Hand-over note after the visit

The customer makes garden tools and moulds its own plastic housings. It wants a robotic lawn mower that steers by RTK satellite positioning, for owners of family gardens who won't lay a boundary wire. Corrections come over the mobile network; there is no base station in the garden. Volume is 20,000 a year. It sells in the middle of the market, so cost counts, but not ahead of reliability.

**Work**
- Lawns up to 900 m², mown in stripes, all of it within two ten-hour days.
- One hour per charge at 70 W on average.
- Slopes to 35%.
- Cutting height set from the keypad, at least from 45 to 80 mm.
- Cutter speed 2,700 rpm, settled for noise.
- Roots and humps 40 mm high mustn't reach the blades at the lowest cut.

**Size and handling**
- Within 750 x 550 x 380 mm; the dock has a roof.
- At most 13.5 kg, carried by one person. The grip must take 240 N.

**What it must fit**
- Their 18 V, 4 Ah slide pack (72 Wh), 118 x 76 x 64 mm, changed without tools.
- Their existing dock, which the mower enters with its right side to the contacts. Two pockets, 83 mm apart and 188 mm above the ground, each take a tongue up to 29 mm wide and 5 mm thick, reaching 222 mm from the mower's midline. They give 20 V, 1.5 A.

**Safety and surroundings**
- It lives outdoors all season, in sun and rain, and is hosed down: IPX5.
- IEC 60335-2-107. It must notice collisions and lifting, and have a stop control on top. Blades stand still within 2 s.

**Their factory**
- The largest moulding they can make is 600 x 500 mm.
- They can't paint plastics, yet want red, white and dark grey on the body.
- Assembly is by hand with power screwdrivers, by seasonal staff.

## Design

**What the lawn and the slope demand**

A 200 mm cut at 0.47 m/s covers 0.2 x 0.47 x 3,600 = 338 m² an hour, or about 240 with stripes 160 mm apart and the turns. So 900 m² takes about 3.8 hours of mowing. The dock's 30 W can charge the pack at 1.2 A, which takes 4 / 1.2 = 3.3 hours. Three recharges bring the job to about 14 hours, inside the 20 allowed.

At 12 kg the mower weighs 118 N. A 35% slope pulls back with 39 N, and I allow 12 N for rolling in grass: 51 N at the wheels.

**Turning into the next stripe**

Stripes lie about 160 mm apart. A steered front axle, 314 mm ahead of the driven one, would need atan(314 / 80) = 76 degrees of lock to turn straight into the next stripe. Two separately driven rear wheels turn on the spot, so I use those, with two casters under the nose. The satellite antenna stands only 10 mm behind the drive axle, so a turn on the spot hardly moves it. Its cap tops out at 335 mm, under the dock's roof.

The wheels are 224 mm across and 55 mm wide. Each has a 100:1 brushless gearmotor giving 4.5 N m at 40 rpm, so the pair pushes with 2 x 4.5 / 0.112 = 80 N against the 51 needed.

The gearbox shaft floats in a hexagonal socket and carries torque only. A stainless axle in two 6902 bearings takes the wheel's load. If the whole 118 N lands on one wheel, the outer bearing sees 118 x 52.7 / 24.7 = 252 N. A side pull of 39 N at the ground adds 39 x 112 / 24.7 = 177 N, and this size is rated for over 2 kN. A die-cast aluminium housing, bored in one chucking, keeps both seats in line.

**A dry box under a coloured body**

A single cover from nose to handle would be about 610 mm long, too big for the customer's tools, and all one colour. It would also have to seal round every opening. Instead a black ABS tub and lid form the sealed box, and separate shells sit on it: white hood, red deck, dark top and shoulder covers. These are ASA, which stands up to sun. A 4 mm sponge cord in a groove 2.6 mm deep seals the lid with 35% squeeze.

The tub has a low keel for battery and drives, and a floor raised to 125 mm over cutter and casters. The pack slides in from the rear between the wheel motors, which leave about 7 mm to each side of its bay. Two wing screws hold the hatch.

At 20,000 a year moulding suits nearly every housing. It asks for even walls, 3.2 mm in the covers and 3.5 in the chassis, with draft and bosses for thread-forming screws.

**Changing the cut without moving the dock contacts**

Raising the whole chassis would carry the contacts away from their 188 mm, and would lift 12 kg. I raise only the cutter: about 1.35 kg with its motor and carriage.

An M8 screw drives a carriage on two 8 mm rods through 45 mm, for cuts from 45 to 90 mm. A small gearmotor gives 0.08 N m, which 18:38 gears raise to 0.17 N m at the screw. With friction of 0.2 in the thread and at the thrust washer under the screw, that lifts about 85 N, against some 16 N of weight and bellows. At 142 rpm and 1.25 mm pitch it moves 3 mm/s. The thread's 3.2 degree lead holds the height without power.

The motor passes through the tub's floor. A sliding seal there would drag against the mere 12 N that brings a floating cutter back down. An EPDM bellows doesn't slide; it folds to 10 mm and draws out to 70.

**Blades that meet roots**

Three stainless blades swing on a 176 mm disc and fold back when they strike something. Their tips run at 0.1 x 283 = 28 m/s. The motor turns the disc directly, so there is no belt to wear.

The motor's cup hangs on two parallel links, 44 mm long, and can rise 15 mm while staying upright. Five runners on the shield reach 4 mm below the cut and ramp up ahead of it, so a root lifts the cutter before it meets the blades. Behind the runners' heels the cutter sinks back.

**Stopping, bumping and lifting**

The bumper hangs on four rubber posts and gives about 8 mm. Two magnets on it, read by three-axis sensors inside the tub, show a push from the front or either side. Each caster stem drops 10 mm when the nose is lifted, taking its magnet away from a sensor.

The stop button also works by a magnet through a closed wall, so it needs no seal. It clears a latch that gates off all four drives without the processor; the motor bridges then short their windings. Allowing 0.0009 kg m² for disc, blades and rotor, and 0.2 N m of braking, the blades take 0.0009 x 283 / 0.2 = 1.3 s. Braking fades as they slow, so this needs a test.

**The grip**

The handle is two glass-filled polypropylene halves, screwed through the lid and the tub's flange. With 240 N at the grip, the handle pries about its front edge: 240 x 91.5 / 48.5 = 453 N, or 113 N on each of four screws. Gussets under the flange carry this into the tub's walls.

**Leads and boards**

The main board sits over the battery bay, close to the motors. The leads of cutter, bumper and casters are wedged into combs on their way to keyed plugs, and the blade motor's lead has a free loop for 60 mm of travel. Three leads cross the lid through sealed M12 connectors with different pin counts, so seasonal staff can't swap them.

**Building and servicing it**

The lift is built on its own frame and lowered in as one unit. Drives go in from the sides, then casters, boards and battery bay; the lid closes the box. The body is assembled upside down, held over the chassis while its three plugs are screwed in, and fixed by six screws from below. Shield, disc, blades, bumper and wheels follow. Blades come off from underneath with one screw each.

**Check against the brief**

The changes required below before release are not yet in the model: it has no wheel brakes, no lift or collision sensing at the tail, and its contact tongues aren't level.

- Size: met, about 650 x 476 x 335 mm. Mass: met, 12 kg.
- Lawn: met by calculation, about 14 hours.
- One hour: just met at 70 W with a new pack that gives its full 72 Wh, 72 / 70 = 1.03 h, but missed once age or cold takes more than 2 Wh. The customer has yet to say whether an older pack must manage the hour too; if so, it takes a larger pack or a lower average draw. With all three traction and cutting motors at their rated 115 W it falls below 38 minutes.
- Slope: torque is met; grip on wet grass is to be tested, above all when reversing uphill, which unloads the drive wheels. Holding still after a stop is missed: with no mechanical brake, the mower can creep downhill. Before release each wheel drive needs a brake that holds without power and draws next to none while open, as an hour at 70 W leaves only 2 Wh in the pack; room for it beside the battery bay has to be found.
- Cutting height: met, 45 to 90 mm. Cutter speed: met, 2,700 rpm.
- Humps of 40 mm: met by calculation on firm ground. At the lowest cut the blades turn 45 mm up, the screw heads pass at 45 - 2.2 = 42.8 mm and the runners' heels at 45 - 4 = 41 mm. The runners alone wouldn't do: driving forwards, they lift the cutter onto a hump within 60 mm of the midline, but behind their heels it sinks back. Further out, and when turning or reversing, nothing leads the cutter up. A lift that ended at 40 mm would put the screw heads at 37.8 mm, where a 40 mm hump touches them, and runners 6 mm deep would put the heels at 39 mm even with the lift ending at 45. In reverse, a hump over 41 mm can catch on the upright backs of the heels. Wheels that sink into soft turf can use up this margin, so it is to be tested there.
- Pack: met; its 76 x 64 mm slide into a bay 76.8 x 64.5 mm, behind wing screws.
- Dock: missed by a hair. The tongues are 28 mm wide and 4.6 thick at the tip, and 28.6 and 4.9 at the root, but they slope up 1.5 degrees with the face they stand on. Over their 17 mm they span 4.6 + 17 x 0.026 = 5.04 mm, against 5. The contact holder must be redrawn with level tongues, then tried in the dock.
- Grip: 113 N per screw by calculation; the complete handle is to be tested at 240 N.
- IPX5, blade stop and IEC 60335-2-107: to be tested. Struck at its edge, the stop button lowers its magnet by only about 2 mm, so the sensor threshold needs care.
- Stop control on top: met. Collisions and lifting: met at the front, missed at the tail. The bumper doesn't reach round the tail, and when the tail alone is lifted by its handle the casters stay loaded. Before release the tail needs lift sensing of its own, which must stop the blades, and collision sensing too. The drive wheels are fixed rigidly to the tub, and the hatch and the grip take up the rear, so how to sense either there has to be worked out.
- Season outdoors: to be tested; the ABS of the tub stands up to sun less well than the ASA above it.
- Stripes: to be tested; they depend on mobile coverage.
- Factory: met for moulding and colour. The longest moulding, the tub, is about 540 x 352 mm, and no plastic is painted. Assembly is open: bearings, bushes and guide rods are pressed in and the caster wheels welded, which screwdrivers can't do. Unless the customer has the equipment, this work must go to a supplier, including the bushes pressed into the customer's own tub.
- Cost: not costed.

design.py (build123d, millimetres) builds the pieces and their assembly, and ends with product, the parts list, where each made piece names the folder of its shop programs. Its other words: bodies: what moves as one, the first standing still; joins: how the copies of a body hold; joints: a tree, each at 0 in the pose drawn; holds_by: the pair that keeps a setting, or hand, or load; lifted: off the floor for this move; stops: copies that meet at the end of a range; loops: pins that close a linkage; couples: gears, screws, belts and cables; rolls: how it runs on the floor; springs: their two ends; cables: drawn only; order: each copy with the way it comes from, and how far; show: about six seconds of the product at work; along: threaded on before the wire is fixed; bends: pressed aside as the other moves; yearly: how many are made in a year; spec: the ratings, loads, sizes and flows of such a product; turn: leaves its place by turning; drives: what moves each axis. Part 1 of 4:

FILE: design.py
"""RTK robotic lawn mower. x forward, y left, z up; the origin is on the ground under the rear axle."""

import math
from functools import cache

from build123d import *


# Walls, draft and screws
WALL, CHASSIS_WALL, SEAM, DRAFT = 3.2, 3.5, 0.3, 1.5
BOSS, PILOT, CLEAR = 8.4, 3.3, 4.8  # for 4.2 thread-forming screws
SMALL_BOSS, SMALL_PILOT, SMALL_CLEAR = 6.4, 2.3, 3.4  # for 2.9 thread-forming screws
BOARD, PRESS = 1.6, 0.08  # a board's thickness; a moulded seat's interference
LEAD_IN, COLLAR_H, COLLAR_PLAY = 0.5, 3, 0.2  # at the pilot holes; the collars that locate the shells on each other

# Drive wheels
WHEEL_R, WHEEL_FACE, WHEEL_WIDTH = 112, 238, 55
TYRE_R, RIM_R, CENTRE_R, LUGS, SPOKES = 103, 99, 89.5, 13, 5
LUG_W, STUD_ROWS = 12, (19, 36)  # from the outer face
KEY_D, KEY_R = 4, 92.2  # the tread keys through the wheel's side
HUB_SEAT, HUB_WELL, HUB_CAP_D = 14.5, 32, 37
CAP_LEG, CAP_LEG_W, CAP_BARB = 15.1, 4.2, 0.6  # the hub cap snaps through the well's floor

# Wheel drives, along y
FLANGE_Y, FLANGE, FLANGE_T, FLANGE_HOLES = 146, 60, 5, 46
GEARBOX_D, GEARBOX_L, MOTOR_L, GEARBOX_PILOT, MOTOR_SHAFT = 42, 48, 48, 28, 8
SHAFT_HEX, SHAFT_END, MOTOR_SOCKET = 8, 18, (13, 7.4, 9)  # the gearbox's hexagon shaft; length, width and depth of the socket in the motor's end cap
HOUSING_Y = FLANGE_Y + FLANGE_T
AXLE_D, AXLE_HEX, HEX_FROM = 15, 12, 47  # this and the next line from the housing's foot
BEARINGS_AT, SEAL_AT, HOUSING_L = (3.3, 28), 36, 43
AXLE_END = WHEEL_FACE - HUB_SEAT - CHASSIS_WALL - HOUSING_Y

# Chassis
KEEL_Z, FLOOR_Z, RIM_Z, LID_TOP, DOME_TOP = 60, 125, 170, 186, 236
FLOOR_TOP, KEEL_TOP, LID_Z = FLOOR_Z + CHASSIS_WALL, KEEL_Z + CHASSIS_WALL, RIM_Z + CHASSIS_WALL
TUB_PLAN = [(404, 92, 20), (352, 160, 20), (142, 160, 20), (112, 134, 20), (-58, 134, 8), (-58, 86, 8), (-102, 86, 14)]  # x, y, corner radius
STEP_PLAN = [(450, 200, 0), (162, 200, 0), (162, 112, 14), (104, 60, 20)]  # the raised floor over cutter and casters
DOME_PLAN = [(262, 65, 14), (182, 65, 14), (164, 52, 14), (97, 52, 8)]
FLANGE_WIDE, FLANGE_REAR, HATCH_GAP = 16, -112, 66  # the flange is cut back over the hatch
CORD, GROOVE, GROOVE_DEEP, LID_LIP = 4, 4.6, 2.6, 4  # the sponge cord is squeezed by 35 %
RIM_UNDER = RIM_Z - GROOVE_DEEP - CHASSIS_WALL
LID_SCREWS = [(-59, 141.5), (45, 145), (100, 145), (190, 171), (270, 171), (345, 171), (390, 128), (415, 45)]
COVER_SCREWS, TAIL_SCREW, HANDLE_SCREWS, GRIP_SCREW = [(155, 171), (368, 157)], (-70, 95.5), [(-106, 90), (-111, 74)], (-151.5, 40)
GUSSETS, GUSSET_H = [((-92, 83), (-96, 100)), ((-98, 77), (-114, 84.5)), ((-99, 67.5), (-117, 67.5))], 30  # under the flange, on each side of the handle's screws
SOCKETS, SOCKET_HOLE, BREATHER = {"antenna": (128, 88), "display": (128, -88), "charge": (215, -100)}, 16.2, (40, -90)  # M12 sockets to IEC 61076-2-101 in the lid
LOOM_X, LOOM_Z, LOOM = 185, 149, {"cutter": (98, 5), "bumper": (107, 4), "left caster": (116, 4), "right caster": (-116, 4)}  # y and diameter of each lead

# Battery, bay and hatch
PACK_L, PACK_W, PACK_H, PACK_Z, HATCH_X = 118, 76, 64, 67, -114
PORT_W, PORT_H, PORT_Z = 84, 90, 111.5
BAY_FOOT, BAY_TOP, BAY_FROM, BAY_TO = 76, 135, -95, 84
BAY_SCREWS, SOCKET_SCREW = [(-75, 51), (60, 51)], (26, 16)
MAIN_BOARD, MAIN_CENTRE, MAIN_BOARD_AT, MAIN_BOARD_HOLES = (184, 100), (6, 0), (-6, 0, 146), [(x, y) for x in (-74, 0, 80) for y in (-33, 33)]
MAIN_PLUGS = {"battery": (88, 17), "right wheel": (67, -32), "cutter": (67, 0), "left wheel": (67, 32), "charge": (-14, -42), "lift": (-13, 43),
              "left caster": (-27, 43), "right caster": (-38, 43), "bumper": (-50, 43), "display": (-66, 43), "antenna": (-79, 16)}
FOAM, FOAM_SQUEEZED, WING_AT = 5, 3.2, (55, 112)

# Cutter and lift. The carriage and cup are sized at the lowest cut.
CUTTER_X, CUT_LOW, CUT_HIGH, CUT_SET, FLOAT = 220, 45, 90, 60, 15
BLADE_PIVOT, BLADE_L, BLADE_W, BLADE_T, BLADE_REACH = 78, 35, 18, 0.7, 22
DISC_R, DISC_Z, SHIELD_R, SHIELD_Z, HUB_HOLES_R, MOTOR_HOLES_R = 88, 4, 110, 14, 12.5, 22  # heights above the cut
SCREW_X, ROD_Y, ROD_D, CARRIAGE_Z, CARRIAGE_H = 152, 30, 8, 138, 28
RUNNERS_Y, RUNNER_R, RUNNER_HEEL, RUNNER_RAMP = (0, 30, 60), 140, 4, 27  # skids ahead of the shield; their heels lie under the cut
BELLOWS_R, BELLOWS_WALL, BELLOWS_FLANKS, BELLOWS_TOP = (37.5, 51.5), 0.8, 7, 132
BEAD_W, BEAD_H, BEAD_SEAT, BEADS_R = 1.8, 2, 1.6, (31, 54.6)  # each end of the bellows has a bead, squeezed by 20 %
CLAMP_LUGS, CLAMP_SCREWS_R = 12, 61  # the ring's screws stand close to each other and to the bead
CUP_R, CUP_Z, CUP_TOP, CUP_PINS = 35, CUT_LOW + SHIELD_Z + CHASSIS_WALL, 164, (138, 158)
LINK_L, LINK_Y, LINK_T, LINK_EYE, LINK_PLAY, FLOAT_PIN = 44, 38, 4.5, 11, 0.3, 5
LINK_SWING = math.degrees(math.asin(FLOAT / 2 / LINK_L))  # each way from level
PIVOT_X, PIVOTS = -LINK_L * math.cos(math.radians(LINK_SWING)), [z + FLOAT / 2 for z in CUP_PINS]
LIFT_PITCH, MODULE, PINION_TEETH, GEAR_TEETH, GEAR_Z, GEAR_H = 1.25, 1, 18, 38, 223, 6
LIFT_MOTOR_X = SCREW_X - MODULE * (PINION_TEETH + GEAR_TEETH) / 2 - 0.15
BRIDGE_Z, FRAME_FOOT, FRAME_SCREWS, THRUST_Z = 219, 141, [(116, 54), (136, 54)], 132

# Casters
CASTER_R, CASTER_W, CASTER_X, CASTER_Y, TRAIL, DROP = 42, 38, 338, 142, 24, 10
FORK_GAP, FORK_LEG, FORK_Z, FORK_TOP, TOWER_TOP, STEM_TOP = 42, 4, 88, 104, 140, 155
STEM_BUSH, STEM_D = 10, 9.8  # the bushes close by 0.05 in their seats and may swell by 0.05 more; the stem still falls freely
HALL_BOARD, HALL_HOLES, HALL_PLUG, CASTER_HALL_Z = (54, 18), (17, 43), 30, 158

# Bumper
BUMPER_PLAN = [(486, 0, 450), (478, 88, 50), (394, 222, 62), (90, 222, 0)]
BUMPER_LOW, BUMPER_STEP, BUMPER_CREASE, BUMPER_TOP, LEDGE, BAND = 44, 111, 134, 155, 26, 3
COMB_Y, COMB_TOP = (0, 25, 50, 76, 107, 140), 82
POSTS, POST_D, POST_H, POST_NECK, POST_STUD, BUMP, GUIDE_AT = [(212, 146), (385, 38)], 15, 30, 10, 7, 8, (388, 0)
SHELF_Z, MAGNET_Z, RING_MAGNET = FLOOR_Z - POST_H, FLOOR_Z - 8, (15, 4.5, 3)  # outside, bore, height
BUMPER_BOARD, BUMPER_BOARD_AT, BUMPER_HOLES, BUMPER_PLUG = (16, 136), (370, 0, 136), [(0, -50), (0, 14), (0, 50)], (0, -4)
BUMPER_MAGNET, SHELF_REAR = (BUMPER_BOARD_AT[0], 62), 371  # a magnet under each of the two three-axis sensors

# Top cover
SKIRT_Z, SKIRT_Y, TAIL_X, TAIL_Y, TAIL_Z, NOSE_Z = 151, 186, -84, 108, 203, 200
RIDGE_X, RIDGE_Z, RAMP, SHOULDER_SEAT = 151, 251, 17, 233
RAMP_FOOT = RIDGE_X - (RIDGE_Z - TAIL_Z) / math.tan(math.radians(RAMP))
COVER_PLAN = [(438, 83, 30), (371, SKIRT_Y, 45), (133, SKIRT_Y, 10), (112, 170, 10), (-80, 170, 8)]
COVER_TOP = [(-130, TAIL_Z), (RAMP_FOOT, TAIL_Z), (RIDGE_X, RIDGE_Z), (182, SHOULDER_SEAT), (310, SHOULDER_SEAT)]  # x, z
FLANK = ((0, 130, 254), 90, 49.5)  # a facet: a point on it, the way it looks in plan, its lean from upright
DECK_SCREWS, SHOULDER_SCREWS, HOOD_SCREWS = [(-55, 84, 222), (82, 80, 236)], [(196, 84), (246, 84)], [(335, 85), (362, 40)]
HOOD_WING_SCREWS, POCKET, POCKET_DRAIN = [(171, 173, 192), (248, 170.5, 196.5)], (19, 10), 7.5  # their bosses stand in pockets of the cover

# Hood
HOOD_RIM, HOOD_LIP, HOOD_SIDE = 171, 176, 197
HOOD_PLAN = [(452, 88, 40), (378, HOOD_SIDE, 55), (-120, HOOD_SIDE, 0)]
CHEEK_LEANS = (36, 43, 34)  # nose, corner, side
HOOD_ARC_AT, HOOD_ARC_R, HOOD_CROWN_R = (229, -168), 415, 2500
HOOD_EDGE = [(277, 49, 0), (304, 155, 0), (287, 165, 6), (157, 165, 8), (126, 178, 4), (150, 199, 0)]
ARCH = [(163, HOOD_RIM, 0), (192.5, 204, 14), (309, 204, 14), (347, HOOD_RIM, 0)]  # x, z, corner radius

# Shoulder cover, keypad and stop button
TOP_Z, PANEL_X, PANEL_L, PANEL_W, PANEL_Z = 255, 149, 122, 100, 258
SLOT_X, SLOT_PITCH, SLOT_W, SLOTS = 190, 16, 7, 4
KEYPAD_X, KEYPAD_L, KEYPAD_W, LCD_X, LCD_L, LCD_W = 165, 80, 82, 188, 27, 64
STOP_X, STOP_L, STOP_W, STOP_TOP, STOP_TRAVEL, WELL_Z = 240, 39, 78, 269, 5, 245
STOP_LEG_AT, STOP_LEG_W, STOP_LEG_T, STOP_BARB, STOP_PLAY, STOP_SPRING_D = (14.5, 25), 7, 1.3, 1, 0.25, 13.6  # four hooked legs round a spring
CONSOLE_SEAL = [(252, 15, 5), (216.6, 15, 4), (216.6, 39.5, 6), (94, 39.5, 6)]  # the middle of the seal; its tongue runs under the button
SEAL_RIB, SEAL_W, SEAL_FOAM, TRAY_TOP, TRAY_FOOT, TRAY_WALL = 2.2, 5, 3, WELL_Z - 2, 237, 1.8  # the foam is squeezed by a third
TRAY_SCREWS, TRAY_NOSE_SCREW, LEAD_Z = [(101, 45.5), (155, 45.5), (203, 45.5)], (266, 0), WELL_Z + 3.5
DISPLAY_LEAD_Y, RAIN_LEAD_X = -20, 126  # where the two leads pass the seal's rib
DISPLAY_BOARD_AT, DISPLAY_HOLES = (177, 0, 241.6), [(x, y) for x in (-74, 31.5) for y in (-30, 30)]
DISPLAY_PLUGS, KEYPAD_TAIL_X = {"main": (-62, -20), "rain": (-51, 22), "keypad": (-54, 0)}, 130
RAIN_AT, RAIN_L, RAIN_W, RAIN_H, ELECTRODE_PITCH, RAIN_DISH = (108, 67), 36, 26, 7, 10, (17, 1.7)

# Rear deck and antenna
CHANNEL_Z, CHANNEL_Y, DECK_RIBS = 228, 47, (50, 64, 78)
MAST_X, NECK_R, FLARE_Z, FLARE_R, CAP_R, CAP_Z, CAP_EDGE, CAP_TOP = -10, 55, 266, 65, 85, 303, 320, 335
NECK_LUG, NECK_LUG_TOP = (-57, 0), 246
NECK_FLANGE, NECK_SCREWS_R, CAP_SCREWS_R, CAP_SEAL_R = 304, 38, 76.5, 67.5
CAP_CORD, CAP_CORD_SQUEEZED, NECK_BREATHER, LEAD_WAY = 3, 2.3, (-22, 0), (52, 30, 12, (MAST_X - 11, 0))  # the way under the neck passes the lead's plug
RTK_BOARD_R, RTK_BOARD_Z, RTK_HOLES_R = 63, 310, 56
RTK_PLUGS, PATCH_SCREWS = {"main": (0, 0), "GNSS": (31.5, 16), "LTE": (-23, 46.3)}, [(-15, 0), (15, 0)]
LTE_ANTENNA, LTE_Z = (96, 21), 242
LAMPS = [(-57, 0), (-53, 23), (-53, -23)]

# Handle, fenders, guards, charging contacts
HANDLE_PLAN = [(TAIL_X - SEAM, TAIL_Y, 0), (-128, 100, 12), (-160, 66, 12)]
HANDLE_SEAM, GRIP_HOLE_X, GRIP_HOLE = 187, -128, (30, 112)
HANDLE_FIELD, HANDLE_SUNK, HANDLE_RING = [(-106, 61, 0), (-91, 84, 0), (-91, 98, 3), (-116, 97, 8), (-141, 64, 8)], 1.5, 12
FENDER_AT, FENDER_R, FENDER_LIP, FENDER_SCREWS = (12, 123), 135, 6.2, [(22, 134), (56, 134)]
FENDER_PLAN = [(-20, 162, 6), (8, 160.5, 0), (8, 124, 4), (68, 124, 8), (85, 166, 6), (85, 204, 10), (58, 224, 20), (-20, 224, 6)]
GUARD_IN, GUARD_ARM, GUARD_OUT, GUARD_SCREWS = 144, 160, 234, [(-48.5, 86), (-48.5, 106)]  # screws x, z
GUARD_SEAT, GUARD_SEAT_AT = (17, 31.6), (-44.7, 95.9)
PRONGS_X, PRONG_PITCH, PRONG_Z, PRONG_TIP, PRONG_W, PRONG_T = 248, 83, 188, 222, 28, 3.8
HOLDER_L, HOLDER_H, HOLDER_SCREWS, STRIP_W, STRIP_T = 122, 22, 12, 24, 0.8


def tan(angle):
    return math.tan(math.radians(angle))


def polar(r, angle):
    return r * math.cos(math.radians(angle)), r * math.sin(math.radians(angle))


def both(spots):
    """Each spot on the left, and its twin on the right."""
    return [(x, side * y, *rest) for x, y, *rest in spots for side in (1, -1)]


def whole(half):
    """A symmetric outline from its left half."""
    return [*half, *[(x, -y, *rest) for x, y, *rest in half[::-1] if y]]


def outline(corners, grow=0, plane=Plane.XY):
    """The edges of an anticlockwise polygon of (u, v, corner radius), grown by one amount, or by one for the side that ends at each corner."""
    count = len(corners)
    grows = grow if isinstance(grow, list) else [grow] * count
    points, radii = [], []
    for k, (u, v, *radius) in enumerate(corners):
        here = Vector(u, v)
        a, b = (here - Vector(*corners[k - 1][:2])).normalized(), (Vector(*corners[(k + 1) % count][:2]) - here).normalized()
        before, after, turn = grows[k], grows[(k + 1) % count], a.cross(b).Z
        points.append(here + (a * after - b * before) / turn)
        radii.append(max(radius[0] + math.copysign(1, turn) * max(before, after), 1) if radius and radius[0] else 0)
    edges, ends = [], []
    for k, (point, radius) in enumerate(zip(points, radii)):
        a, b = (point - points[k - 1]).normalized(), (points[(k + 1) % count] - point).normalized()
        reach = radius * tan(a.get_angle(b) / 2)
        ends.append((point - a * reach, a, point + b * reach))
    for k, (start, way, end) in enumerate(ends):
        edges.append(Edge.make_line(ends[k - 1][2], start))
        if radii[k]:
            edges.append(Edge.make_tangent_arc(start, way, end))
    return [plane * edge for edge in edges]


def oblong(length, width, radius=0, at=(0, 0)):
    return [(at[0] + i * length / 2, at[1] + j * width / 2, radius) for i, j in ((1, 1), (-1, 1), (-1, -1), (1, -1))]


def ruled(sections):
    """A ruled loft through like outlines, whose flat sides stay planes and whose round corners stay cones."""
    faces = [Face(Wire(sections[0])), Face(Wire(sections[-1]))]
    for near, far in zip(sections, sections[1:]):
        for a, b in zip(near, far):
            if a.geom_type == GeomType.LINE:
                faces.append(Face(Wire.make_polygon([a @ 0, a @ 1, b @ 1, b @ 0])))
            elif (b.arc_center - a.arc_center).cross(a.normal()).length < 1e-6:
                axis = Axis(a.arc_center, (a @ 0 - a.arc_center).cross(a % 0))
                faces.append(Face.revolve(Edge.make_line(a @ 0, b @ 0), math.degrees(a.length / a.radius), axis))
            else:
                faces.append(Face.make_surface_from_curves(a, b))
    return Solid(Shell(faces))


def stepped(corners, levels, plane=Plane.XY):
    """A solid through one outline at several (height, growth) levels."""
    return ruled([outline(corners, grow, plane.offset(z)) for z, grow in levels])


def drafted(corners, foot, tip, grow=0, draft=DRAFT, plane=Plane.XY):
    """An outline raised from foot to tip, narrowing by the draft."""
    return stepped(corners, [(foot, grow), (tip, grow - abs(tip - foot) * tan(draft))], plane)


def across(profile, y0=-300, y1=300, grow=0):
    """An anticlockwise side profile (x, z), drawn from y0 to y1."""
    return stepped(profile, [(-y0, grow), (-y1, grow)], Plane.XZ)


def box(x0, x1, y0, y1, z0, z1):
    return Solid.make_box(x1 - x0, y1 - y0, z1 - z0, Plane((x0, y0, z0)))


def peg(d, foot, tip, at=(0, 0), draft=0, plane=Plane.XY):
    """A round of diameter d at its foot, narrowing toward its tip by the draft."""
    base = Plane(plane.from_local_coords((*at[:2], foot)), plane.x_dir, plane.z_dir * math.copysign(1, tip - foot))
    length = abs(tip - foot)
    return Solid.make_cone(d / 2, d / 2 - length * tan(draft), length, base) if draft else Solid.make_cylinder(d / 2, length, base)


def turned(profile):
    """A profile of (radius, z), revolved about z."""
    return Solid.revolve(Face(Wire.make_polygon([(r, 0, z) for r, z in profile])), 360, Axis.Z)


def rib(a, b, root, tip, thick=2, draft=0.5):
    """A straight rib from a to b in plan."""
    a, b = Vector(*a), Vector(*b)
    plane = Plane((a + b) / 2, (b - a).normalized(), (0, 0, 1))
    return drafted(oblong((b - a).length, thick), root, tip, draft=draft, plane=plane)


def facet(point, heading, lean):
    return Plane(point, z_dir=(*polar(math.cos(math.radians(lean)), heading), math.sin(math.radians(lean))))


def faceted(blank, facets, inset=0, sides=(1, -1)):
    """The blank with each facet cut from it, left and right alike."""
    for (x, y, z), heading, lean in facets:
        for side in sides if heading % 180 else (1,):
            blank = blank.split(facet((x, side * y, z), side * heading, lean).offset(-inset), Keep.BOTTOM)
    return blank


def lead_in(d, mouth, way, at=(0, 0), plane=Plane.XY, size=LEAD_IN):
    """The chamfer of a hole that runs up (1) or down (-1) from its mouth."""
    return peg(d + 2 * size, mouth, mouth + way * (size + 0.2), at, 45, plane)


def hanging_bosses(spots, roof, d=BOSS, pilot=PILOT):
    """Screw bosses that rise from their seats (x, y, z) into the roof above."""
    return [(peg(d, z, z + 45, (x, y), -0.75) - peg(pilot + 0.1, z, z + 45, (x, y), 0.5) - lead_in(pilot, z, 1, (x, y))) & roof for x, y, z in spots]


def standing_boss(at, foot, top, d=BOSS, pilot=PILOT, plane=Plane.XY):
    return peg(d, top, foot, at, -1, plane) - peg(pilot + 0.1, top, foot, at, 0.5, plane) - lead_in(pilot, top, math.copysign(1, foot - top), at, plane)


def collars(x, y, z):
    """A round collar on the left and a slotted one on the right, which take the feet of two bosses."""
    d, top = BOSS + COLLAR_PLAY, z + COLLAR_H
    round_one = peg(d + 3.6, z - 1, top, (x, y), 1) - peg(d, z, top, (x, y), -1) - lead_in(d, top, -1, (x, y), size=0.7)
    slot = oblong(d, d + 2, d / 2 - 0.3, (x, -y))
    return [round_one, drafted(slot, z - 1, top, 1.8, 1) - stepped(slot, [(z, 0), (top - 0.7, 0.05), (top, 0.7)])]


def level(spots, z):
    return [(x, y, z) for x, y in spots]


def circle(r, count, start=0):
    return [polar(r, start + 360 * k / count) for k in range(count)]


RIGHT, LEFT = Plane.XZ, Plane((0, 0, 0), (1, 0, 0), (0, 1, 0))  # sketch planes that look out of each side
REAR = Plane((0, 0, 0), (0, -1, 0), (-1, 0, 0))


# ---- Body shells. Each skin is the outside of a shell, or with an inset the room in it.


@cache
def cheeks(inset, foot):
    """The hood's sides: an upright lip, then leaning cheeks."""
    top, lip = 258, HOOD_LIP - 0.3 * inset
    nose, corner, side = [-inset - (top - HOOD_LIP) * tan(lean) for lean in CHEEK_LEANS]
    crown = [(x, y, r) for (x, y, _), r in zip(HOOD_PLAN, (100, 135, 0))]
    sections = [outline(whole(HOOD_PLAN), -inset + (lip - foot) * tan(DRAFT), Plane.XY.offset(foot)), outline(whole(HOOD_PLAN), -inset, Plane.XY.offset(lip)),
                outline(whole(crown), [nose, corner, side, 0, side, corner], Plane.XY.offset(top - 0.3 * inset))]
    return ruled(sections)


@cache
def hood_skin(inset=0):
    foot, (x, z) = HOOD_RIM - 2 * inset, HOOD_ARC_AT
    with BuildPart() as skin:
        with BuildSketch(Plane((0, 0, z + HOOD_ARC_R - HOOD_CROWN_R), (1, 0, 0), (0, -1, tan(6)))):
            with Locations((x, HOOD_CROWN_R - HOOD_ARC_R)):
                Circle(HOOD_ARC_R - inset)
        revolve(axis=Axis((0, 0, z + HOOD_ARC_R - HOOD_CROWN_R), (1, 0, 0)), revolution_arc=12)
        add(cheeks(inset, foot), mode=Mode.INTERSECT)
        # Brow over the charging prongs
        brow = [((0, HOOD_SIDE, HOOD_LIP - 0.3 * inset), 90, DRAFT), ((0, HOOD_SIDE, 208), 90, 72), ((ARCH[2][0] + 1, 0, 209), 0, 50), ((ARCH[1][0] - 1, 0, 209), 180, 44)]
        add(faceted(box(140, 352, -210, -150, HOOD_LIP - 0.3 * inset, 230), brow, inset, sides=(-1,)))
    return skin.part


def hood_arch():
    return across([(ARCH[0][0], HOOD_RIM - 10), (ARCH[-1][0], HOOD_RIM - 10), *ARCH[::-1]], -260, -170)


def make_hood():
    with BuildPart() as hood:
        add(hood_skin())
        add(hood_skin(WALL), mode=Mode.SUBTRACT)
        add(hanging_bosses(level(both(HOOD_SCREWS), NOSE_Z), hood_skin(WALL / 2)))
        add(drafted(whole([*HOOD_EDGE, (HOOD_EDGE[-1][0], 230), (-150, 230)]), 160, 270, draft=0), mode=Mode.SUBTRACT)
        add(hood_arch(), mode=Mode.SUBTRACT)
        with BuildSketch(Plane.XY.offset(180)):  # oval window in the left wing
            with Locations((190, 177)):
                SlotOverall(16, 15, rotation=90)
        extrude(amount=60, mode=Mode.SUBTRACT)
        add(hanging_bosses(both(HOOD_WING_SCREWS), hood_skin(WALL / 2)))
    return hood.part


def under_cover_top(lift=0):
    """All that lies under the line on which the deck and the shoulders stand."""
    return across([(COVER_TOP[0][0], 100), (COVER_TOP[-1][0], 100), *COVER_TOP[::-1]], grow=lift)


@cache
def cover_skin(inset=0):
    foot = SKIRT_Z - 2 * inset
    plan = drafted(whole(COVER_PLAN), foot, 260, -inset + 2 * inset * tan(DRAFT))
    with BuildPart() as skin:
        add(under_cover_top(-inset))
        add(drafted(whole([(274, 49), (297, 190), (-130, 190)]), SHOULDER_SEAT - 60, 260, 2 - inset, 2), mode=Mode.INTERSECT)
        add(across([(-100, foot - 9), (460, foot - 9), (460, 164), (395, NOSE_Z), (-100, NOSE_Z)], grow=-inset))
        add(faceted(plan, [FLANK, ((COVER_PLAN[-1][0], 0, 181), 180, 50)], inset), mode=Mode.INTERSECT)
        add(cheeks(inset + WALL + SEAM, 130), mode=Mode.INTERSECT)
        add(faceted(box(-99, 0, -120, 120, foot, TAIL_Z - inset), [((0, TAIL_Y, TAIL_Z), 90, DRAFT), ((TAIL_X, 0, LID_Z), 180, 0.6)], inset))
        pad = [((0, SKIRT_Y, SKIRT_Z), 90, DRAFT), ((PRONGS_X + 59, 0, 204), 0, 30), ((PRONGS_X - 53, 0, 204), 180, 35)]
        add(faceted(box(170, 330, -200, -150, 176, 204 - inset), pad, inset, sides=(-1,)))  # pad for the contact holder
        add([peg(15.6 - 2 * inset, z - inset, 190, (x, y), -2) for x, y, z in both(DECK_SCREWS)])
        add([drafted(oblong(*POCKET, 4.5, (x + (POCKET[0] - POCKET[1]) / 2, y)), z - inset, 232, 0.75 * inset, -1) for x, y, z in both(HOOD_WING_SCREWS)], mode=Mode.SUBTRACT)
    return skin.part


def ramp_z(x):
    return RIDGE_Z - (RIDGE_X - x) * tan(RAMP)


PAD_Y = SKIRT_Y - (PRONG_Z - SKIRT_Z) * tan(DRAFT)
PAD = Plane((PRONGS_X, -PAD_Y, PRONG_Z), (1, 0, 0), (0, -1, tan(DRAFT)))  # the face that carries the contact holder


def pad_holes(out=2):
    """Screw holes and the windows for the contact tabs."""
    near, far = PAD_Y - WALL - 0.6, PAD_Y + out
    return [*[peg(SMALL_CLEAR, near, far, (PRONGS_X + s * HOLDER_SCREWS, PRONG_Z), plane=RIGHT) for s in (1, -1)],
            *[drafted(oblong(14, 9, 2, (PRONGS_X + s * PRONG_PITCH / 2, PRONG_Z - 2)), near, far, draft=-1, plane=RIGHT) for s in (1, -1)]]


def cover_tail_cut():
    rear = COVER_PLAN[-1][0]
    return drafted(oblong(60, 2 * (TAIL_Y - WALL + 0.3), 0, (rear + WALL - 28, 0)), HANDLE_SEAM + 0.2, 140, draft=-3) + drafted(oblong(60, 240, 0, (rear - 30.5, 0)), LID_Z, 140, draft=-3)


# The window for the lid's dome, with a bay for the display's lead and one under the rain electrodes' nuts
COVER_WINDOW = [(267, 70, 10), (178, 70, 10), (160, 57, 10), (138, 57, 5), (138, 79, 8), (95, 79, 8), (95, 57, 2), (90, 50, 2), (90, DISPLAY_LEAD_Y + 12, 3), (62, DISPLAY_LEAD_Y + 12, 8), (62, DISPLAY_LEAD_Y - 12, 8),
                (90, DISPLAY_LEAD_Y - 12, 3), (90, -57, 6), (160, -57, 10), (178, -70, 10), (267, -70, 10)]


def make_top_cover():
    with BuildPart() as cover:
        add(cover_skin())
        add(cover_skin(WALL), mode=Mode.SUBTRACT)
        add(hanging_bosses([*level(both(COVER_SCREWS), LID_Z), *level(both([TAIL_SCREW]), LID_Z + CHASSIS_WALL)], cover_skin(WALL / 2)))
        add([peg(BOSS, ramp_z(x) - 13, 260, (x, y), -0.75) & cover_skin(WALL / 2) for x, y in both(FENDER_SCREWS)])
        add([peg(PILOT - 0.2, ramp_z(x) - 14, 260, (x, y), -0.5) for x, y in both(FENDER_SCREWS)], mode=Mode.SUBTRACT)
        add([*collars(*DECK_SCREWS[1]), *collars(*SHOULDER_SCREWS[1], SHOULDER_SEAT), *collars(*HOOD_SCREWS[0], NOSE_Z)])
        add(drafted(COVER_WINDOW, 215, 270, draft=0), mode=Mode.SUBTRACT)
        add([peg(CLEAR, z - WALL - 1, z + 1, (x, y)) for x, y, z in both([*DECK_SCREWS, *level(SHOULDER_SCREWS, SHOULDER_SEAT), *level(HOOD_SCREWS, NOSE_Z), *HOOD_WING_SCREWS])], mode=Mode.SUBTRACT)
        add([peg(3, z - WALL - 1, z + 1, (x + POCKET_DRAIN, y)) for x, y, z in both(HOOD_WING_SCREWS)], mode=Mode.SUBTRACT)
        add(drafted(oblong(*LEAD_WAY), 190, 220, draft=0), mode=Mode.SUBTRACT)
        add([*pad_holes(), cover_tail_cut()], mode=Mode.SUBTRACT)
    return cover.part


def stop_well(inset=0):
    """Wide enough for the button to tip."""
    return drafted(oblong(STOP_L, STOP_W, 10, (STOP_X, 0)), WELL_Z + WALL - inset, 270, 1 + 0.85 * inset, -5)


STOP_LEGS = [(i, j * STOP_LEG_AT[1]) for i in (1, -1) for j in (1, -1)]  # the way its barb looks, and its y
LEAD_PLACES = [Location(Plane((CONSOLE_SEAL[-1][0], DISPLAY_LEAD_Y, LEAD_Z), (0, 1, 0), (1, 0, 0))), Location(Plane((RAIN_LEAD_X, CONSOLE_SEAL[-1][1], LEAD_Z), (1, 0, 0), (0, -1, 0)))]


def lead_notch(grow, near, far):
    """An arch about the lead's axis, open toward the seal."""
    foot = WELL_Z - LEAD_Z
    return drafted([(4 + grow, 3.6 + grow, 3), (-4 - grow, 3.6 + grow, 3), (-4.6 - grow, foot), (4.6 + grow, foot)], near, far, draft=0)


def leg_slot(way, y):
    """It guides a leg of the button, leads its barb in, and drains the well."""
    wide = STOP_LEG_T + STOP_BARB + 2 * STOP_PLAY
    return drafted(oblong(wide, STOP_LEG_W + 2 * STOP_PLAY, 0, (STOP_X + way * (STOP_LEG_AT[0] + STOP_PLAY - wide / 2), y)), WELL_Z, WELL_Z + WALL + 0.1, draft=-17)


@cache
def shoulder_skin(inset=0):
    foot = 225 - inset
    crown = [FLANK, ((267, 0, TOP_Z), 0, 40), ((251, 130, TOP_Z), 10, 40), ((RIDGE_X + 9, 0, TOP_Z), 180, 82)]
    with BuildPart() as skin:
        add(faceted(box(RIDGE_X - 5 - inset, 300, -180, 180, foot, TOP_Z - inset), crown, inset))
        add(faceted(box(240, 320 + inset, -180, 180, foot, 243.5 - inset), [FLANK, ((0, 49, 243), 90, 86)], inset))  # low wedges beside the hood
        add(drafted(oblong(PANEL_L, PANEL_W, 9, (PANEL_X, 0)), PANEL_Z - inset, foot, -inset, -DRAFT))
        for side in (1, -1):
            ramp = facet((0, side * 96, TOP_Z), side * 90, 76).offset(-inset)
            slots = [drafted(oblong(SLOT_W, 90, at=(SLOT_X + k * SLOT_PITCH, side * 125)), 235, 260, inset - 0.6, -3) for k in range(SLOTS)]
            add([slot.split(ramp, Keep.TOP) for slot in slots], mode=Mode.SUBTRACT)
        add(stop_well(inset), mode=Mode.SUBTRACT)
    return skin.part


def under_shoulders():
    return under_cover_top(0.05) + box(60, RIDGE_X, -300, 300, 100, RIDGE_Z + 0.2) + box(300, 400, -300, 300, 100, SHOULDER_SEAT + 0.05)


def make_shoulder_cover():
    x, _, z = DISPLAY_BOARD_AT
    half = PANEL_W / 2 + 0.5
    plan = [*[(u - SEAM, v) for u, v, _ in HOOD_EDGE[:2]], (HOOD_EDGE[1][0] - 8, 160), (RIDGE_X, 160), (RIDGE_X, half), (70, half)]
    loop, roof, floor = whole(CONSOLE_SEAL[2:]), shoulder_skin(WALL / 2), WELL_Z + WALL
    with BuildPart() as shoulders:
        add(shoulder_skin())
        add(shoulder_skin(WALL), mode=Mode.SUBTRACT)
        add([under_shoulders()], mode=Mode.SUBTRACT)
        add(drafted(whole(plan), 220, 270, draft=0), mode=Mode.INTERSECT)
        add(hanging_bosses(level(both(SHOULDER_SCREWS), SHOULDER_SEAT), roof))
        # The rib that seals the console, the bosses of the board and the tray, and the nest of the button's spring
        add((drafted(loop, WELL_Z, PANEL_Z, SEAL_RIB / 2, -0.5) - drafted(loop, WELL_Z, PANEL_Z, -SEAL_RIB / 2, 0.5)) & (roof + box(200, 230, -50, 50, WELL_Z, floor - 0.5)))
        add([place * lead_notch(0, -1.5, 1.5) for place in LEAD_PLACES], mode=Mode.SUBTRACT)
        add(hanging_bosses([*[(x + u, v, z + BOARD) for u, v in DISPLAY_HOLES], *level([*both(TRAY_SCREWS), TRAY_NOSE_SCREW], TRAY_TOP)], roof, SMALL_BOSS, SMALL_PILOT))
        with Locations((STOP_X, 0)):
            with PolarLocations(0, 4, 45):
                add(rib((STOP_SPRING_D / 2 + 0.3, 0), (STOP_SPRING_D / 2 + 3.3, 0), floor - 1, floor + 3, 2, 3))
        add([leg_slot(*leg) for leg in STOP_LEGS], mode=Mode.SUBTRACT)
        add(drafted(oblong(KEYPAD_L + 1, KEYPAD_W + 1, 5, (KEYPAD_X, 0)), PANEL_Z - 0.5, PANEL_Z + 1, draft=0), mode=Mode.SUBTRACT)
        add([drafted(corners, PANEL_Z - WALL - 1, PANEL_Z + 1, draft=0) for corners in (oblong(LCD_L, LCD_W, 1, (LCD_X, 0)), oblong(3, 12, 1, (KEYPAD_TAIL_X, 0)))], mode=Mode.SUBTRACT)
    return shoulders.part


def tray_room(grow=0):
    return drafted(whole(CONSOLE_SEAL), TRAY_TOP, TRAY_FOOT + TRAY_WALL - grow, grow - SEAL_W / 2)


def make_console_tray():
    """Shuts the display board in from below. Its ears stop on the bosses, which sets the gasket's squeeze.."""
    under, (nose, _) = TRAY_TOP - TRAY_WALL, TRAY_NOSE_SCREW
    with BuildPart() as tray:
        add([tray_room(TRAY_WALL), drafted(whole(CONSOLE_SEAL), TRAY_TOP, under, SEAL_W / 2 + 0.4, 0)])
        add([*[drafted(oblong(11, 2 * y + 8, 3.5, (x, 0)), TRAY_TOP, under, draft=0) for x, y in TRAY_SCREWS], drafted(oblong(22, 14, 3.5, (nose - 7, 0)), TRAY_TOP, under, draft=0)])
        add([tray_room(), *[peg(SMALL_CLEAR, TRAY_TOP, under, at) for at in [*both(TRAY_SCREWS), TRAY_NOSE_SCREW]]], mode=Mode.SUBTRACT)
    return tray.part


def make_console_gasket():
    """Closed-cell foam, stuck to the tray's flange. Drawn free."""
    with BuildPart() as gasket:
        add(drafted(whole(CONSOLE_SEAL), 0, SEAL_FOAM, SEAL_W / 2, 0))
        add(drafted(whole(CONSOLE_SEAL), 0, SEAL_FOAM, -SEAL_W / 2, 0), mode=Mode.SUBTRACT)
    return gasket.part


@cache
def deck_body(inset=0, lift=0):
    """The rear of the deck. With a lift, the envelope of its ribs."""
    sides = [((0, TAIL_Y, TAIL_Z), 90, DRAFT), ((-104, 0, TAIL_Z), 180, 3), ((-73, TAIL_Y, TAIL_Z), 146, 3)]
    tops = [((0, 107, 235 + lift / 2), 90, 63), ((-102, 0, 224 + lift), 180, 46), ((-72, 107, 234 + lift), 146, 52), ((-70, 0, 245 + lift), 180, 88.5)]
    return faceted(box(-120, 70, -120, 120, 190 - inset, 270), sides + tops, inset)


def deck_channel(inset=0):
    trough = drafted(oblong(200, 2 * CHANNEL_Y, at=(-39, 0)), CHANNEL_Z - inset, 270, inset, -3)
    return trough + peg(2 * (NECK_R + 0.5 + inset), CHANNEL_Z - inset, 270, (MAST_X, 0), -3)


@cache
def deck_skin(inset=0):
    horns = [((0, TAIL_Y, TAIL_Z), 90, DRAFT), ((0, 95, TOP_Z), 90, 26), ((64, 0, TOP_Z), 180, 46), ((143, 0, TOP_Z), 0, 20), ((125, 95, TOP_Z), 32, 25)]
    with BuildPart() as skin:
        add(deck_body(inset))
        add(faceted(box(20, 170, -120, 120, 190 - inset, TOP_Z - inset), horns, inset))
        add(deck_channel(inset), mode=Mode.SUBTRACT)
    return skin.part


ELECTRODES = [(RAIN_AT[0] + s * ELECTRODE_PITCH / 2, RAIN_AT[1]) for s in (-1, 1)]
NECK_SCREWS = [*both([polar(NECK_SCREWS_R, 60)]), NECK_LUG]


def make_rear_deck():
    with BuildPart() as deck:
        add(deck_skin())
        add([(rib((-110, s * y), (68, s * y), 215, 260, 5.4, 1) & deck_body(0, 4.5)) - deck_channel(0.3) for y in DECK_RIBS for s in (1, -1)])
        add(deck_skin(WALL), mode=Mode.SUBTRACT)
        add(under_cover_top(0.2), mode=Mode.SUBTRACT)
        add(hanging_bosses(both(DECK_SCREWS), deck_skin(WALL / 2)))
        add(drafted(oblong(PANEL_L, PANEL_W, 9, (PANEL_X, 0)), 225, 270, 0.7, 0), mode=Mode.SUBTRACT)
        add([peg(CLEAR, CHANNEL_Z - 4, CHANNEL_Z + 1, (MAST_X + x, y)) for x, y in NECK_SCREWS], mode=Mode.SUBTRACT)
        add([drafted(oblong(*LEAD_WAY), CHANNEL_Z - 4, CHANNEL_Z + 1, draft=0), *[peg(3.4, TOP_Z - 4, TOP_Z + 1, at) for at in ELECTRODES]], mode=Mode.SUBTRACT)
    return deck.part


@cache
def bumper_skin(inset=0):
    foot, drop, plan = BUMPER_LOW - inset, inset * tan(25), whole(BUMPER_PLAN)
    out = lambda z: (BUMPER_CREASE - z) * tan(1) - inset
    beyond = 1.3  # the ledge runs on past its inner edge, which the opening cuts
    ledge_top = BUMPER_CREASE + beyond * (BUMPER_TOP - BUMPER_CREASE)
    ends = [((126, 0, BUMPER_LOW), 180, 10), ((142, 0, BUMPER_CREASE + 1), 180, 68)]
    flare = [((126, 231, BUMPER_LOW), 83, 1), ((135, 222.5, 104), 86, 20)]
    with BuildPart() as skin:
        add(stepped(plan, [(foot, out(foot)), (BUMPER_CREASE - drop, out(BUMPER_CREASE - drop)), (ledge_top - drop, -beyond * LEDGE - inset)]))
        band = stepped(plan, [(foot, out(foot) + BAND), (BUMPER_STEP - drop, out(BUMPER_STEP) + BAND), (BUMPER_STEP + 4 - drop, out(BUMPER_STEP) - 1)])
        add(faceted(band, [((202, 0, BUMPER_LOW), 180, 2), ((203, 0, 67), 180, 40)], inset))
        add(faceted(box(100, 196, -240, 240, foot, 110), flare, inset))
        add(faceted(box(0, 520, -260, 260, 0, 200), ends, inset), mode=Mode.INTERSECT)
    return skin.part


@cache
def bumper_opening():
    plan = whole([*BUMPER_PLAN[:-1], (0, BUMPER_PLAN[-1][1], 0)])
    return stepped(plan, [(SHELF_Z, -LEDGE - (BUMPER_TOP - SHELF_Z) * tan(3)), (BUMPER_TOP + 20, -LEDGE + 20 * tan(3))])


def bumper_rear_cut():
    return drafted(oblong(50, 398, 0, (125, 0)), 30, SHELF_Z + 1, draft=3)


def comb_notch():
    return drafted(whole([(COMB_TOP, 150, 8), (BUMPER_LOW - 10, 196, 0)]), -405, -565, draft=0, plane=Plane((0, 0, 0), (0, 0, 1), (-1, 0, 0)))


def bumper_x(y):
    """Where the crease of the nose lies."""
    return next(x0 + (x1 - x0) * (abs(y) - y0) / (y1 - y0) for (x0, y0, _), (x1, y1, _) in zip(BUMPER_PLAN, BUMPER_PLAN[1:]) if abs(y) <= y1)


POST_BOLT, GUIDE_SLACK = Pos(0, 0, POST_H + POST_STUD - 12) * Rot(180, 0, 0), 0.5


def make_bumper():
    (side_x, side_y), (ear, ear_y) = POSTS[0], BUMPER_MAGNET
    combs = sorted({s * y for y in COMB_Y for s in (1, -1)})
    root = 3.5
    neck = root - 2 * (BUMPER_TOP - COMB_TOP) * tan(0.5)
    ribs, fins = [], []
    for y in combs:  # the teeth stand proud of the nose, and rake back under it
        x = bumper_x(y) + 7.7
        rake = across([(x - 24, BUMPER_LOW - 1), (x + 30, BUMPER_LOW - 1), (x + 30, COMB_TOP), (x, COMB_TOP)], y - 3, y + 3)
        tooth = rib((x - (48 if abs(y) < COMB_Y[-1] else 36), y), (x + 8, y), BUMPER_TOP, BUMPER_LOW - 0.5, root)  # the outer ones clear the casters
        if 0 < abs(y) <= COMB_Y[2]:  # these run back to carry the shelf
            tooth += rib((SHELF_REAR + 2, y), (x - 30, y), BUMPER_TOP, 76, root)
        ribs.append(tooth - rake - box(300, 520, -200, 200, 30, BUMPER_LOW))
        fins.append(rib((x - 10, y), (x, y), COMB_TOP, BUMPER_STEP + 0.5, neck))
        fins.append(rib((x - 10, y), (x + 0.3, y), COMB_TOP, COMB_TOP - 19, neck) - rake)
    ribs += [rib((side_x + u, s * (side_y - 11)), (side_x + u, s * 240), BUMPER_TOP, 70, root) for u in (-12, 12) for s in (1, -1)]
    with BuildPart() as bumper:
        add(bumper_skin())
        add(Part([box(400, 500, y - 0.6, y + 0.6, BUMPER_STEP + 4, 170) for y in combs]) - bumper_skin(0.5), mode=Mode.SUBTRACT)  # fine lines over the teeth
        add([bumper_skin(WALL), comb_notch(), bumper_rear_cut()], mode=Mode.SUBTRACT)
        add(Part(ribs) - (box(100, 530, -250, 250, 30, 180) - bumper_skin(WALL / 2)))
        add(Part(fins) - bumper_skin(WALL - 0.8))
        add(bumper_opening(), mode=Mode.SUBTRACT)
        # Shelves for the rubber posts, and the bosses of the sensors' magnets
        add([drafted(oblong(28, 54, 0, (side_x, s * (side_y + 15))), SHELF_Z, SHELF_Z - WALL) for s in (1, -1)])
        add(drafted(whole([(440, 53), (ear + 14, ear_y + 6), (ear - 6, ear_y + 6), (ear - 6, ear_y - 8), (SHELF_REAR, ear_y - 16)]), SHELF_Z, SHELF_Z - WALL))
        add([standing_boss(at, SHELF_Z - 1, MAGNET_Z) for at in both([BUMPER_MAGNET])])
        add([peg(POST_NECK, SHELF_Z - 4, SHELF_Z + 1, at) for at in both(POSTS)], mode=Mode.SUBTRACT)
        # Four buffers take a head-on knock to the tub's floor; the hole round the tub's pin ends the travel in every other direction
        face = TUB_PLAN[0][0] - (RIM_Z - FLOOR_TOP) * tan(DRAFT) + BUMP
        slope = across([(face - 2, SHELF_Z - 2), (face + 28, SHELF_Z - 2), (face + 5, FLOOR_TOP + 1), (face - 2, FLOOR_TOP + 1)])
        add([rib((face, s * y), (face + 30, s * y), FLOOR_TOP, SHELF_Z - 1, 2.4, -0.5) & slope for y in COMB_Y[1:3] for s in (1, -1)])
        add(peg(BOSS + 2 * BUMP, SHELF_Z - 4, SHELF_Z + 1, (GUIDE_AT[0] + GUIDE_SLACK, 0)), mode=Mode.SUBTRACT)
    return bumper.part


def make_bumper_post():
    """Stands on z = 0 with its ball end through the shelf."""
    r, neck = POST_D / 2, POST_NECK / 2
    with BuildPart() as post:
        with BuildSketch(Plane.XZ):
            with BuildLine():
                Polyline((0, -WALL - 6), (0, POST_H), (r, POST_H), (r, 0), (neck, 0), (neck, -WALL), (neck + 1.2, -WALL))
                TangentArc((0, -WALL - 6), (neck + 1.2, -WALL), tangent=(1, 0))
            make_face()
        revolve(axis=Axis.Z)
        add(make_hex_bolt(12).moved(POST_BOLT), mode=Mode.SUBTRACT)
    return post.part


def grip_hole(near, far, grow):
    return drafted(oblong(*GRIP_HOLE, 7, (GRIP_HOLE_X, 0)), near, far, grow, -2)


@cache
def handle_upper_skin(inset=0):
    seam, top = HANDLE_SEAM - inset, TAIL_Z - inset
    with BuildPart() as skin:
        add(stepped(whole(HANDLE_PLAN), [(seam, -inset), (top - 2, -inset - 0.5), (top, -inset - 2.5)]))
        add(stepped(oblong(*GRIP_HOLE, 7, (GRIP_HOLE_X, 0)), [(seam - 1, inset), (top - 4, inset + 0.5), (top + 0.5, inset + 3)]), mode=Mode.SUBTRACT)
        add(drafted(whole(HANDLE_FIELD), top - HANDLE_SUNK, top + 0.4, inset / 3, -20), mode=Mode.SUBTRACT)  # the field sunk inside the rim
    return skin.part


def make_handle_upper():
    with BuildPart() as upper:
        add(handle_upper_skin())
        add(handle_upper_skin(WALL), mode=Mode.SUBTRACT)
        add(hanging_bosses(level(both(HANDLE_SCREWS), LID_Z + CHASSIS_WALL), handle_upper_skin(WALL / 2) + box(-120, -90, -99, 99, 170, 190)))
        with Locations(*level(both(HANDLE_SCREWS[:1]), TAIL_Z - HANDLE_SUNK)):  # the ring over each outer screw
            add(ring(HANDLE_RING, HANDLE_RING - 2, -0.6, 1), mode=Mode.SUBTRACT)
        add(hanging_bosses(level(both([GRIP_SCREW]), HANDLE_SEAM - 5), handle_upper_skin(WALL / 2) + box(-160, -140, -50, 50, 170, 190), SMALL_BOSS, SMALL_PILOT))
    return upper.part


@cache
def handle_lower_skin(inset=0):
    seam, foot = HANDLE_SEAM + inset, LID_Z + inset
    with BuildPart() as skin:
        add(drafted(whole(HANDLE_PLAN), seam, foot, -inset, 2))
        add(drafted(oblong(36, 2 * (TAIL_Y - WALL - 0.4), 0, (TAIL_SCREW[0] - 8, 0)), seam, foot, -inset, 2))  # tongue under the cover
        add(grip_hole(seam + 1, foot - 1, inset), mode=Mode.SUBTRACT)
        add([peg(7 + 2 * min(inset, 2.2), HANDLE_SEAM - 7 + min(inset, 2), foot - 1, at, -1) for at in both([GRIP_SCREW])], mode=Mode.SUBTRACT)
    return skin.part


def make_handle_lower():
    with BuildPart() as lower:
        add(handle_lower_skin())
        add(handle_lower_skin(CHASSIS_WALL), mode=Mode.SUBTRACT)
        add([rib((-110, y), (-62, y), LID_Z + 1, HANDLE_SEAM - 1) for y in (-82, -40, 0, 40, 82)])
        add([peg(CLEAR, LID_Z - 1, LID_Z + 4, at) for at in both([*HANDLE_SCREWS, TAIL_SCREW])], mode=Mode.SUBTRACT)
        add([peg(SMALL_CLEAR, LID_Z, HANDLE_SEAM, at) for at in [*both([GRIP_SCREW]), (GRIP_SCREW[0], 0)]], mode=Mode.SUBTRACT)  # the middle one drains
    return lower.part


@cache
def fender_skin(inset=0):
    """The left fender's upper face: the arc over the wheel, the leaning web and the foot."""
    with BuildPart() as skin:
        add(faceted(peg(2 * (FENDER_R - inset), -300, -100, FENDER_AT, plane=Plane.XZ), [((0, 157, 256), -90, 14)], inset, sides=(1,)))
        add(faceted(box(-100, 140, 60, 170, 100, 280), [((RIDGE_X, 0, RIDGE_Z), 180, 90 - RAMP)], inset - WALL))
    return skin.part


def fender_outline(grow=0):
    return drafted(FENDER_PLAN, 190, 270, grow + 0.7, 0.7)


def make_left_fender():
    with BuildPart() as fender:
        add(fender_skin())
        add(fender_skin(WALL), mode=Mode.SUBTRACT)
        add(fender_outline(), mode=Mode.INTERSECT)
        lip = fender_outline(-0.01) - fender_outline(-2.6)
        add(lip & (fender_skin(1) - fender_skin(FENDER_LIP)) & box(-30, 100, 172, 240, 225, 270))
        add([peg(10, ramp_z(x) + 4.5, 190, (x, y), -1) - fender_skin(WALL) for x, y in FENDER_SCREWS])
        add([peg(CLEAR, ramp_z(x) - 2, 270, (x, y), -0.5) for x, y in FENDER_SCREWS], mode=Mode.SUBTRACT)
    return fender.part


def make_right_fender():
    with BuildPart() as fender:
        add(mirror(make_left_fender(), Plane.XZ, mode=Mode.PRIVATE))
    return fender.part


@cache
def guard_skin(inset=0):
    """The right guard: a shoe behind the wheel, on an arm from the tub."""
    shoe = [(-131, 120, 4), (-153, 120, 5), (-152, 94, 30), (-134, 70, 10), (-110, 70, 4), (-129, 96, 30)]
    arm = [(-32, 116, 6), (-143, 114, 4), (-140, 88, 6), (-122, 74, 6), (-32, 76, 6)]
    with BuildPart() as skin:
        add(stepped(shoe, [(GUARD_IN - inset, 1 - inset), (GUARD_OUT - 3 - 0.4 * inset, -0.5 - inset), (GUARD_OUT - inset, -3.5 - 0.4 * inset)], RIGHT))
        add(drafted(arm, GUARD_IN - inset, GUARD_ARM - inset, -inset, plane=RIGHT))
    return skin.part


def make_right_guard():
    with BuildPart() as guard:
        add(guard_skin())
        add(guard_skin(WALL), mode=Mode.SUBTRACT)
        add([peg(CLEAR, GUARD_ARM - 4, GUARD_ARM + 1, at, plane=RIGHT) for at in GUARD_SCREWS], mode=Mode.SUBTRACT)
    return guard.part


def make_left_guard():
    with BuildPart() as guard:
        add(mirror(make_right_guard(), Plane.XZ, mode=Mode.PRIVATE))
    return guard.part


# ---- Antenna


CAP_SCREWS, RTK_HOLES = circle(CAP_SCREWS_R, 6, 30), circle(RTK_HOLES_R, 4, 45)
NECK_TOP = NECK_FLANGE + WALL

def make_antenna_neck():
    foot_r, floor, (lug, _) = NECK_R - (FLARE_Z - CHANNEL_Z) * tan(1), CHANNEL_Z + CHASSIS_WALL, NECK_LUG
    with BuildPart() as neck:
        add(turned([(7, CHANNEL_Z), (foot_r, CHANNEL_Z), (NECK_R, FLARE_Z), (FLARE_R, NECK_FLANGE), (CAP_R - WALL - 1.3, NECK_FLANGE), (CAP_R - WALL - 1.3, NECK_TOP),
                    (FLARE_R - WALL + 0.7, NECK_TOP), (NECK_R - WALL, FLARE_Z), (NECK_R - WALL - (FLARE_Z - floor) * tan(1), floor), (7, floor)]))
        for r in (CAP_SEAL_R - 3.5, CAP_SEAL_R + 2):  # O-ring groove
            add(turned([(r, NECK_TOP), (r + 1.5, NECK_TOP), (r + 1.5, NECK_TOP + 2), (r, NECK_TOP + 2)]))
        add([peg(BOSS, NECK_LUG_TOP, CHANNEL_Z + 1, at, -1) for at in NECK_SCREWS[:2]])
        add(faceted(drafted(oblong(BOSS + 1, BOSS, 3.5, (lug - 1, 0)), CHANNEL_Z, NECK_LUG_TOP + 1, draft=-1), [((lug, 0, NECK_LUG_TOP), 180, 84)]))  # the lug at its rear foot
        add([*[peg(PILOT + 0.1, CHANNEL_Z, NECK_LUG_TOP - 2, at, 0.5) for at in NECK_SCREWS], *[lead_in(PILOT, CHANNEL_Z, 1, at) for at in NECK_SCREWS]], mode=Mode.SUBTRACT)
        add([peg(12, CHANNEL_Z - 1, floor + 1, NECK_BREATHER), *[peg(SMALL_CLEAR, NECK_FLANGE - 1, NECK_TOP + 1, at) for at in CAP_SCREWS]], mode=Mode.SUBTRACT)
    return neck.part


@cache
def cap_skin(inset=0):
    r = CAP_R - inset
    with BuildPart() as skin:
        with BuildSketch(Plane.XZ) as section:
            with BuildLine():
                Polyline((4, CAP_TOP - inset), (0, CAP_TOP - inset), (0, CAP_Z - inset), (r, CAP_Z - inset), (r - 0.8, CAP_EDGE - inset))
                RadiusArc((4, CAP_TOP - inset), (r - 0.8, CAP_EDGE - inset), 240)
            make_face()
            fillet(section.vertices().sort_by_distance((r, CAP_EDGE))[0], 5 - inset)
        revolve(axis=Axis.Z)
    return skin.part


def make_antenna_cap():
    land = NECK_TOP + CAP_CORD_SQUEEZED
    with BuildPart() as cap:
        add(cap_skin())
        add(cap_skin(WALL), mode=Mode.SUBTRACT)
        add(turned([(CAP_SEAL_R - 1.6, land), (CAP_SEAL_R + 1.6, land), (CAP_SEAL_R + 1.75, CAP_EDGE + 4), (CAP_SEAL_R - 1.75, CAP_EDGE + 4.5)]))  # presses the O-ring
        add(hanging_bosses([*level(CAP_SCREWS, NECK_TOP), *level(RTK_HOLES, RTK_BOARD_Z + BOARD)], cap_skin(WALL / 2), SMALL_BOSS, SMALL_PILOT))
        add([peg(3.15, CAP_EDGE, CAP_TOP, at) for at in LAMPS], mode=Mode.SUBTRACT)
    return cap.part


# ---- Stop button, rain pod, charging contacts

STOP_SKIRT = WELL_Z + WALL + STOP_TRAVEL
STOP_MAGNET_Z, STOP_MAGNET_D, STOP_MAGNET_H = STOP_SKIRT + 0.3, 6, 3


def make_stop_button():
    """It has no guide that could jam. It floats on its spring under four hooks, and tips about the far ones when it is struck at an edge, which still lowers the magnet by 2 mm."""
    wall, plan, (out, _) = 2, oblong(STOP_L, STOP_W, 10), STOP_LEG_AT
    back, tip = out - STOP_LEG_T, WELL_Z - 2.4
    leg = [(back - 0.2, STOP_TOP - 1), (back + 0.15, tip), (out - 0.3, tip), (out + STOP_BARB, WELL_Z - 0.5), (out + STOP_BARB, WELL_Z), (out, WELL_Z), (out, STOP_SKIRT),
           (out + STOP_BARB, STOP_SKIRT), (out + STOP_BARB + 0.15, STOP_TOP - 1)]
    with BuildPart() as button:
        add(drafted(plan, STOP_SKIRT, STOP_TOP, draft=2))
        fillet(button.faces().sort_by(Axis.Z)[-1].edges(), 3)
        add(drafted(plan, STOP_SKIRT, STOP_TOP - wall, -wall, 2), mode=Mode.SUBTRACT)
        for way, y in STOP_LEGS:
            add((across(leg) & drafted(oblong(60, STOP_LEG_W, 0, (0, way * y)), tip, STOP_TOP, draft=-0.5)).rotate(Axis.Z, 90 - 90 * way))
        add(peg(STOP_MAGNET_D + 3, STOP_MAGNET_Z, STOP_TOP - 1, draft=-1))  # holds the magnet and centres the spring
        add([peg(STOP_MAGNET_D + 0.15, STOP_MAGNET_Z, STOP_MAGNET_Z + STOP_MAGNET_H), peg(STOP_MAGNET_D - 0.8, STOP_MAGNET_Z, STOP_TOP - wall, draft=1)], mode=Mode.SUBTRACT)
    return button.part


def make_rain_pod():
    wall, plan = 2, oblong(RAIN_L, RAIN_W, 8)
    spots = [(s * ELECTRODE_PITCH / 2, 0) for s in (-1, 1)]
    with BuildPart() as pod:
        add(drafted(plan, 0, RAIN_H, draft=3))
        fillet(pod.faces().sort_by(Axis.Z)[-1].edges(), 2.5)
        add(drafted(plan, 0, RAIN_H - wall, -wall, 3), mode=Mode.SUBTRACT)
        add([peg(RAIN_DISH[0] + 3, RAIN_H - RAIN_DISH[1] - wall, RAIN_H - 1, draft=-3), *[peg(6.4, 0, RAIN_H - 2, at, -1) for at in spots]])
        add(peg(RAIN_DISH[0], RAIN_H - RAIN_DISH[1], RAIN_H, draft=-10), mode=Mode.SUBTRACT)  # the dish in which rain bridges the electrodes
        add([peg(3.4, 0, RAIN_H, at) for at in spots], mode=Mode.SUBTRACT)
    return pod.part


HOLDER_FACE, PRONG_ROOT = 11, 20  # from the pad
PRONG_END = PRONG_TIP - PAD_Y - STRIP_T
PRONGS = [(s * PRONG_PITCH / 2, 0) for s in (-1, 1)]


@cache
def holder_skin(inset=0):
    with BuildPart() as skin:
        add(drafted(oblong(HOLDER_L, HOLDER_H, 9.5), -inset, HOLDER_FACE - inset, -inset))
        for at in PRONGS:
            add(stepped(oblong(37, HOLDER_H - 2, 8, at), [(5, -inset), (PRONG_ROOT - 4 - inset / 2, -inset - 0.6), (PRONG_ROOT - inset, -3.5 - inset / 2)]))
    return skin.part


def make_contact_holder():
    with BuildPart() as holder:
        add(holder_skin())
        add(holder_skin(2.2), mode=Mode.SUBTRACT)
        for x, _ in PRONGS:
            prong = stepped(oblong(PRONG_W, PRONG_T, 0, (x, 0)), [(PRONG_ROOT - 1, 0.3), (PRONG_END - 2, 0), (PRONG_END, 0)])
            add(prong.fillet(1, [prong.edges().filter_by(Axis.X).group_by(Axis.Z)[-1].sort_by(Axis.Y)[0]]))
        with Locations(*PRONGS):
            add(make_charging_strip(), mode=Mode.SUBTRACT)
        add([standing_boss((s * HOLDER_SCREWS, 0), HOLDER_FACE - 2.2, 0, SMALL_BOSS, SMALL_PILOT) for s in (-1, 1)])
    return holder.part


STRIP_TAB, STRIP_SHOULDER = -9, 14  # the tab's end and its shoulder, from the pad
STRIP_KEY, STRIP_KEY_AT = 1.6, PRONG_ROOT - 1.1  # the holder is moulded through this hole


def make_charging_strip():
    """Runs under the prong and up round its tip. Its inner end is a 6.3 x 0.8 tab to DIN 46244."""
    half = PRONG_T / 2
    with BuildPart() as strip:
        with BuildSketch(Plane.YZ) as section:
            Polygon((-half, STRIP_TAB), (-half, PRONG_END), (half, PRONG_END), (half, PRONG_END + STRIP_T), (-half - STRIP_T, PRONG_END + STRIP_T), (-half - STRIP_T, STRIP_TAB), align=None)
            fillet(section.vertices().group_by(Axis.Y)[-2].sort_by(Axis.X)[0], 1)
            fillet(section.vertices().group_by(Axis.Y)[-1].sort_by(Axis.X)[0], 1 + STRIP_T)
        extrude(amount=STRIP_W / 2, both=True)
        add([box(3.15, STRIP_W, -5, 5, STRIP_TAB - 1, STRIP_SHOULDER), box(-STRIP_W, -3.15, -5, 5, STRIP_TAB - 1, STRIP_SHOULDER)], mode=Mode.SUBTRACT)
        add(peg(STRIP_KEY, 0, 5, (0, STRIP_KEY_AT), plane=Plane.XZ), mode=Mode.SUBTRACT)
    return strip.part


# ---- Wheels. Their z points outward, from the outer face.

DISH, DISH_R = 8, 75
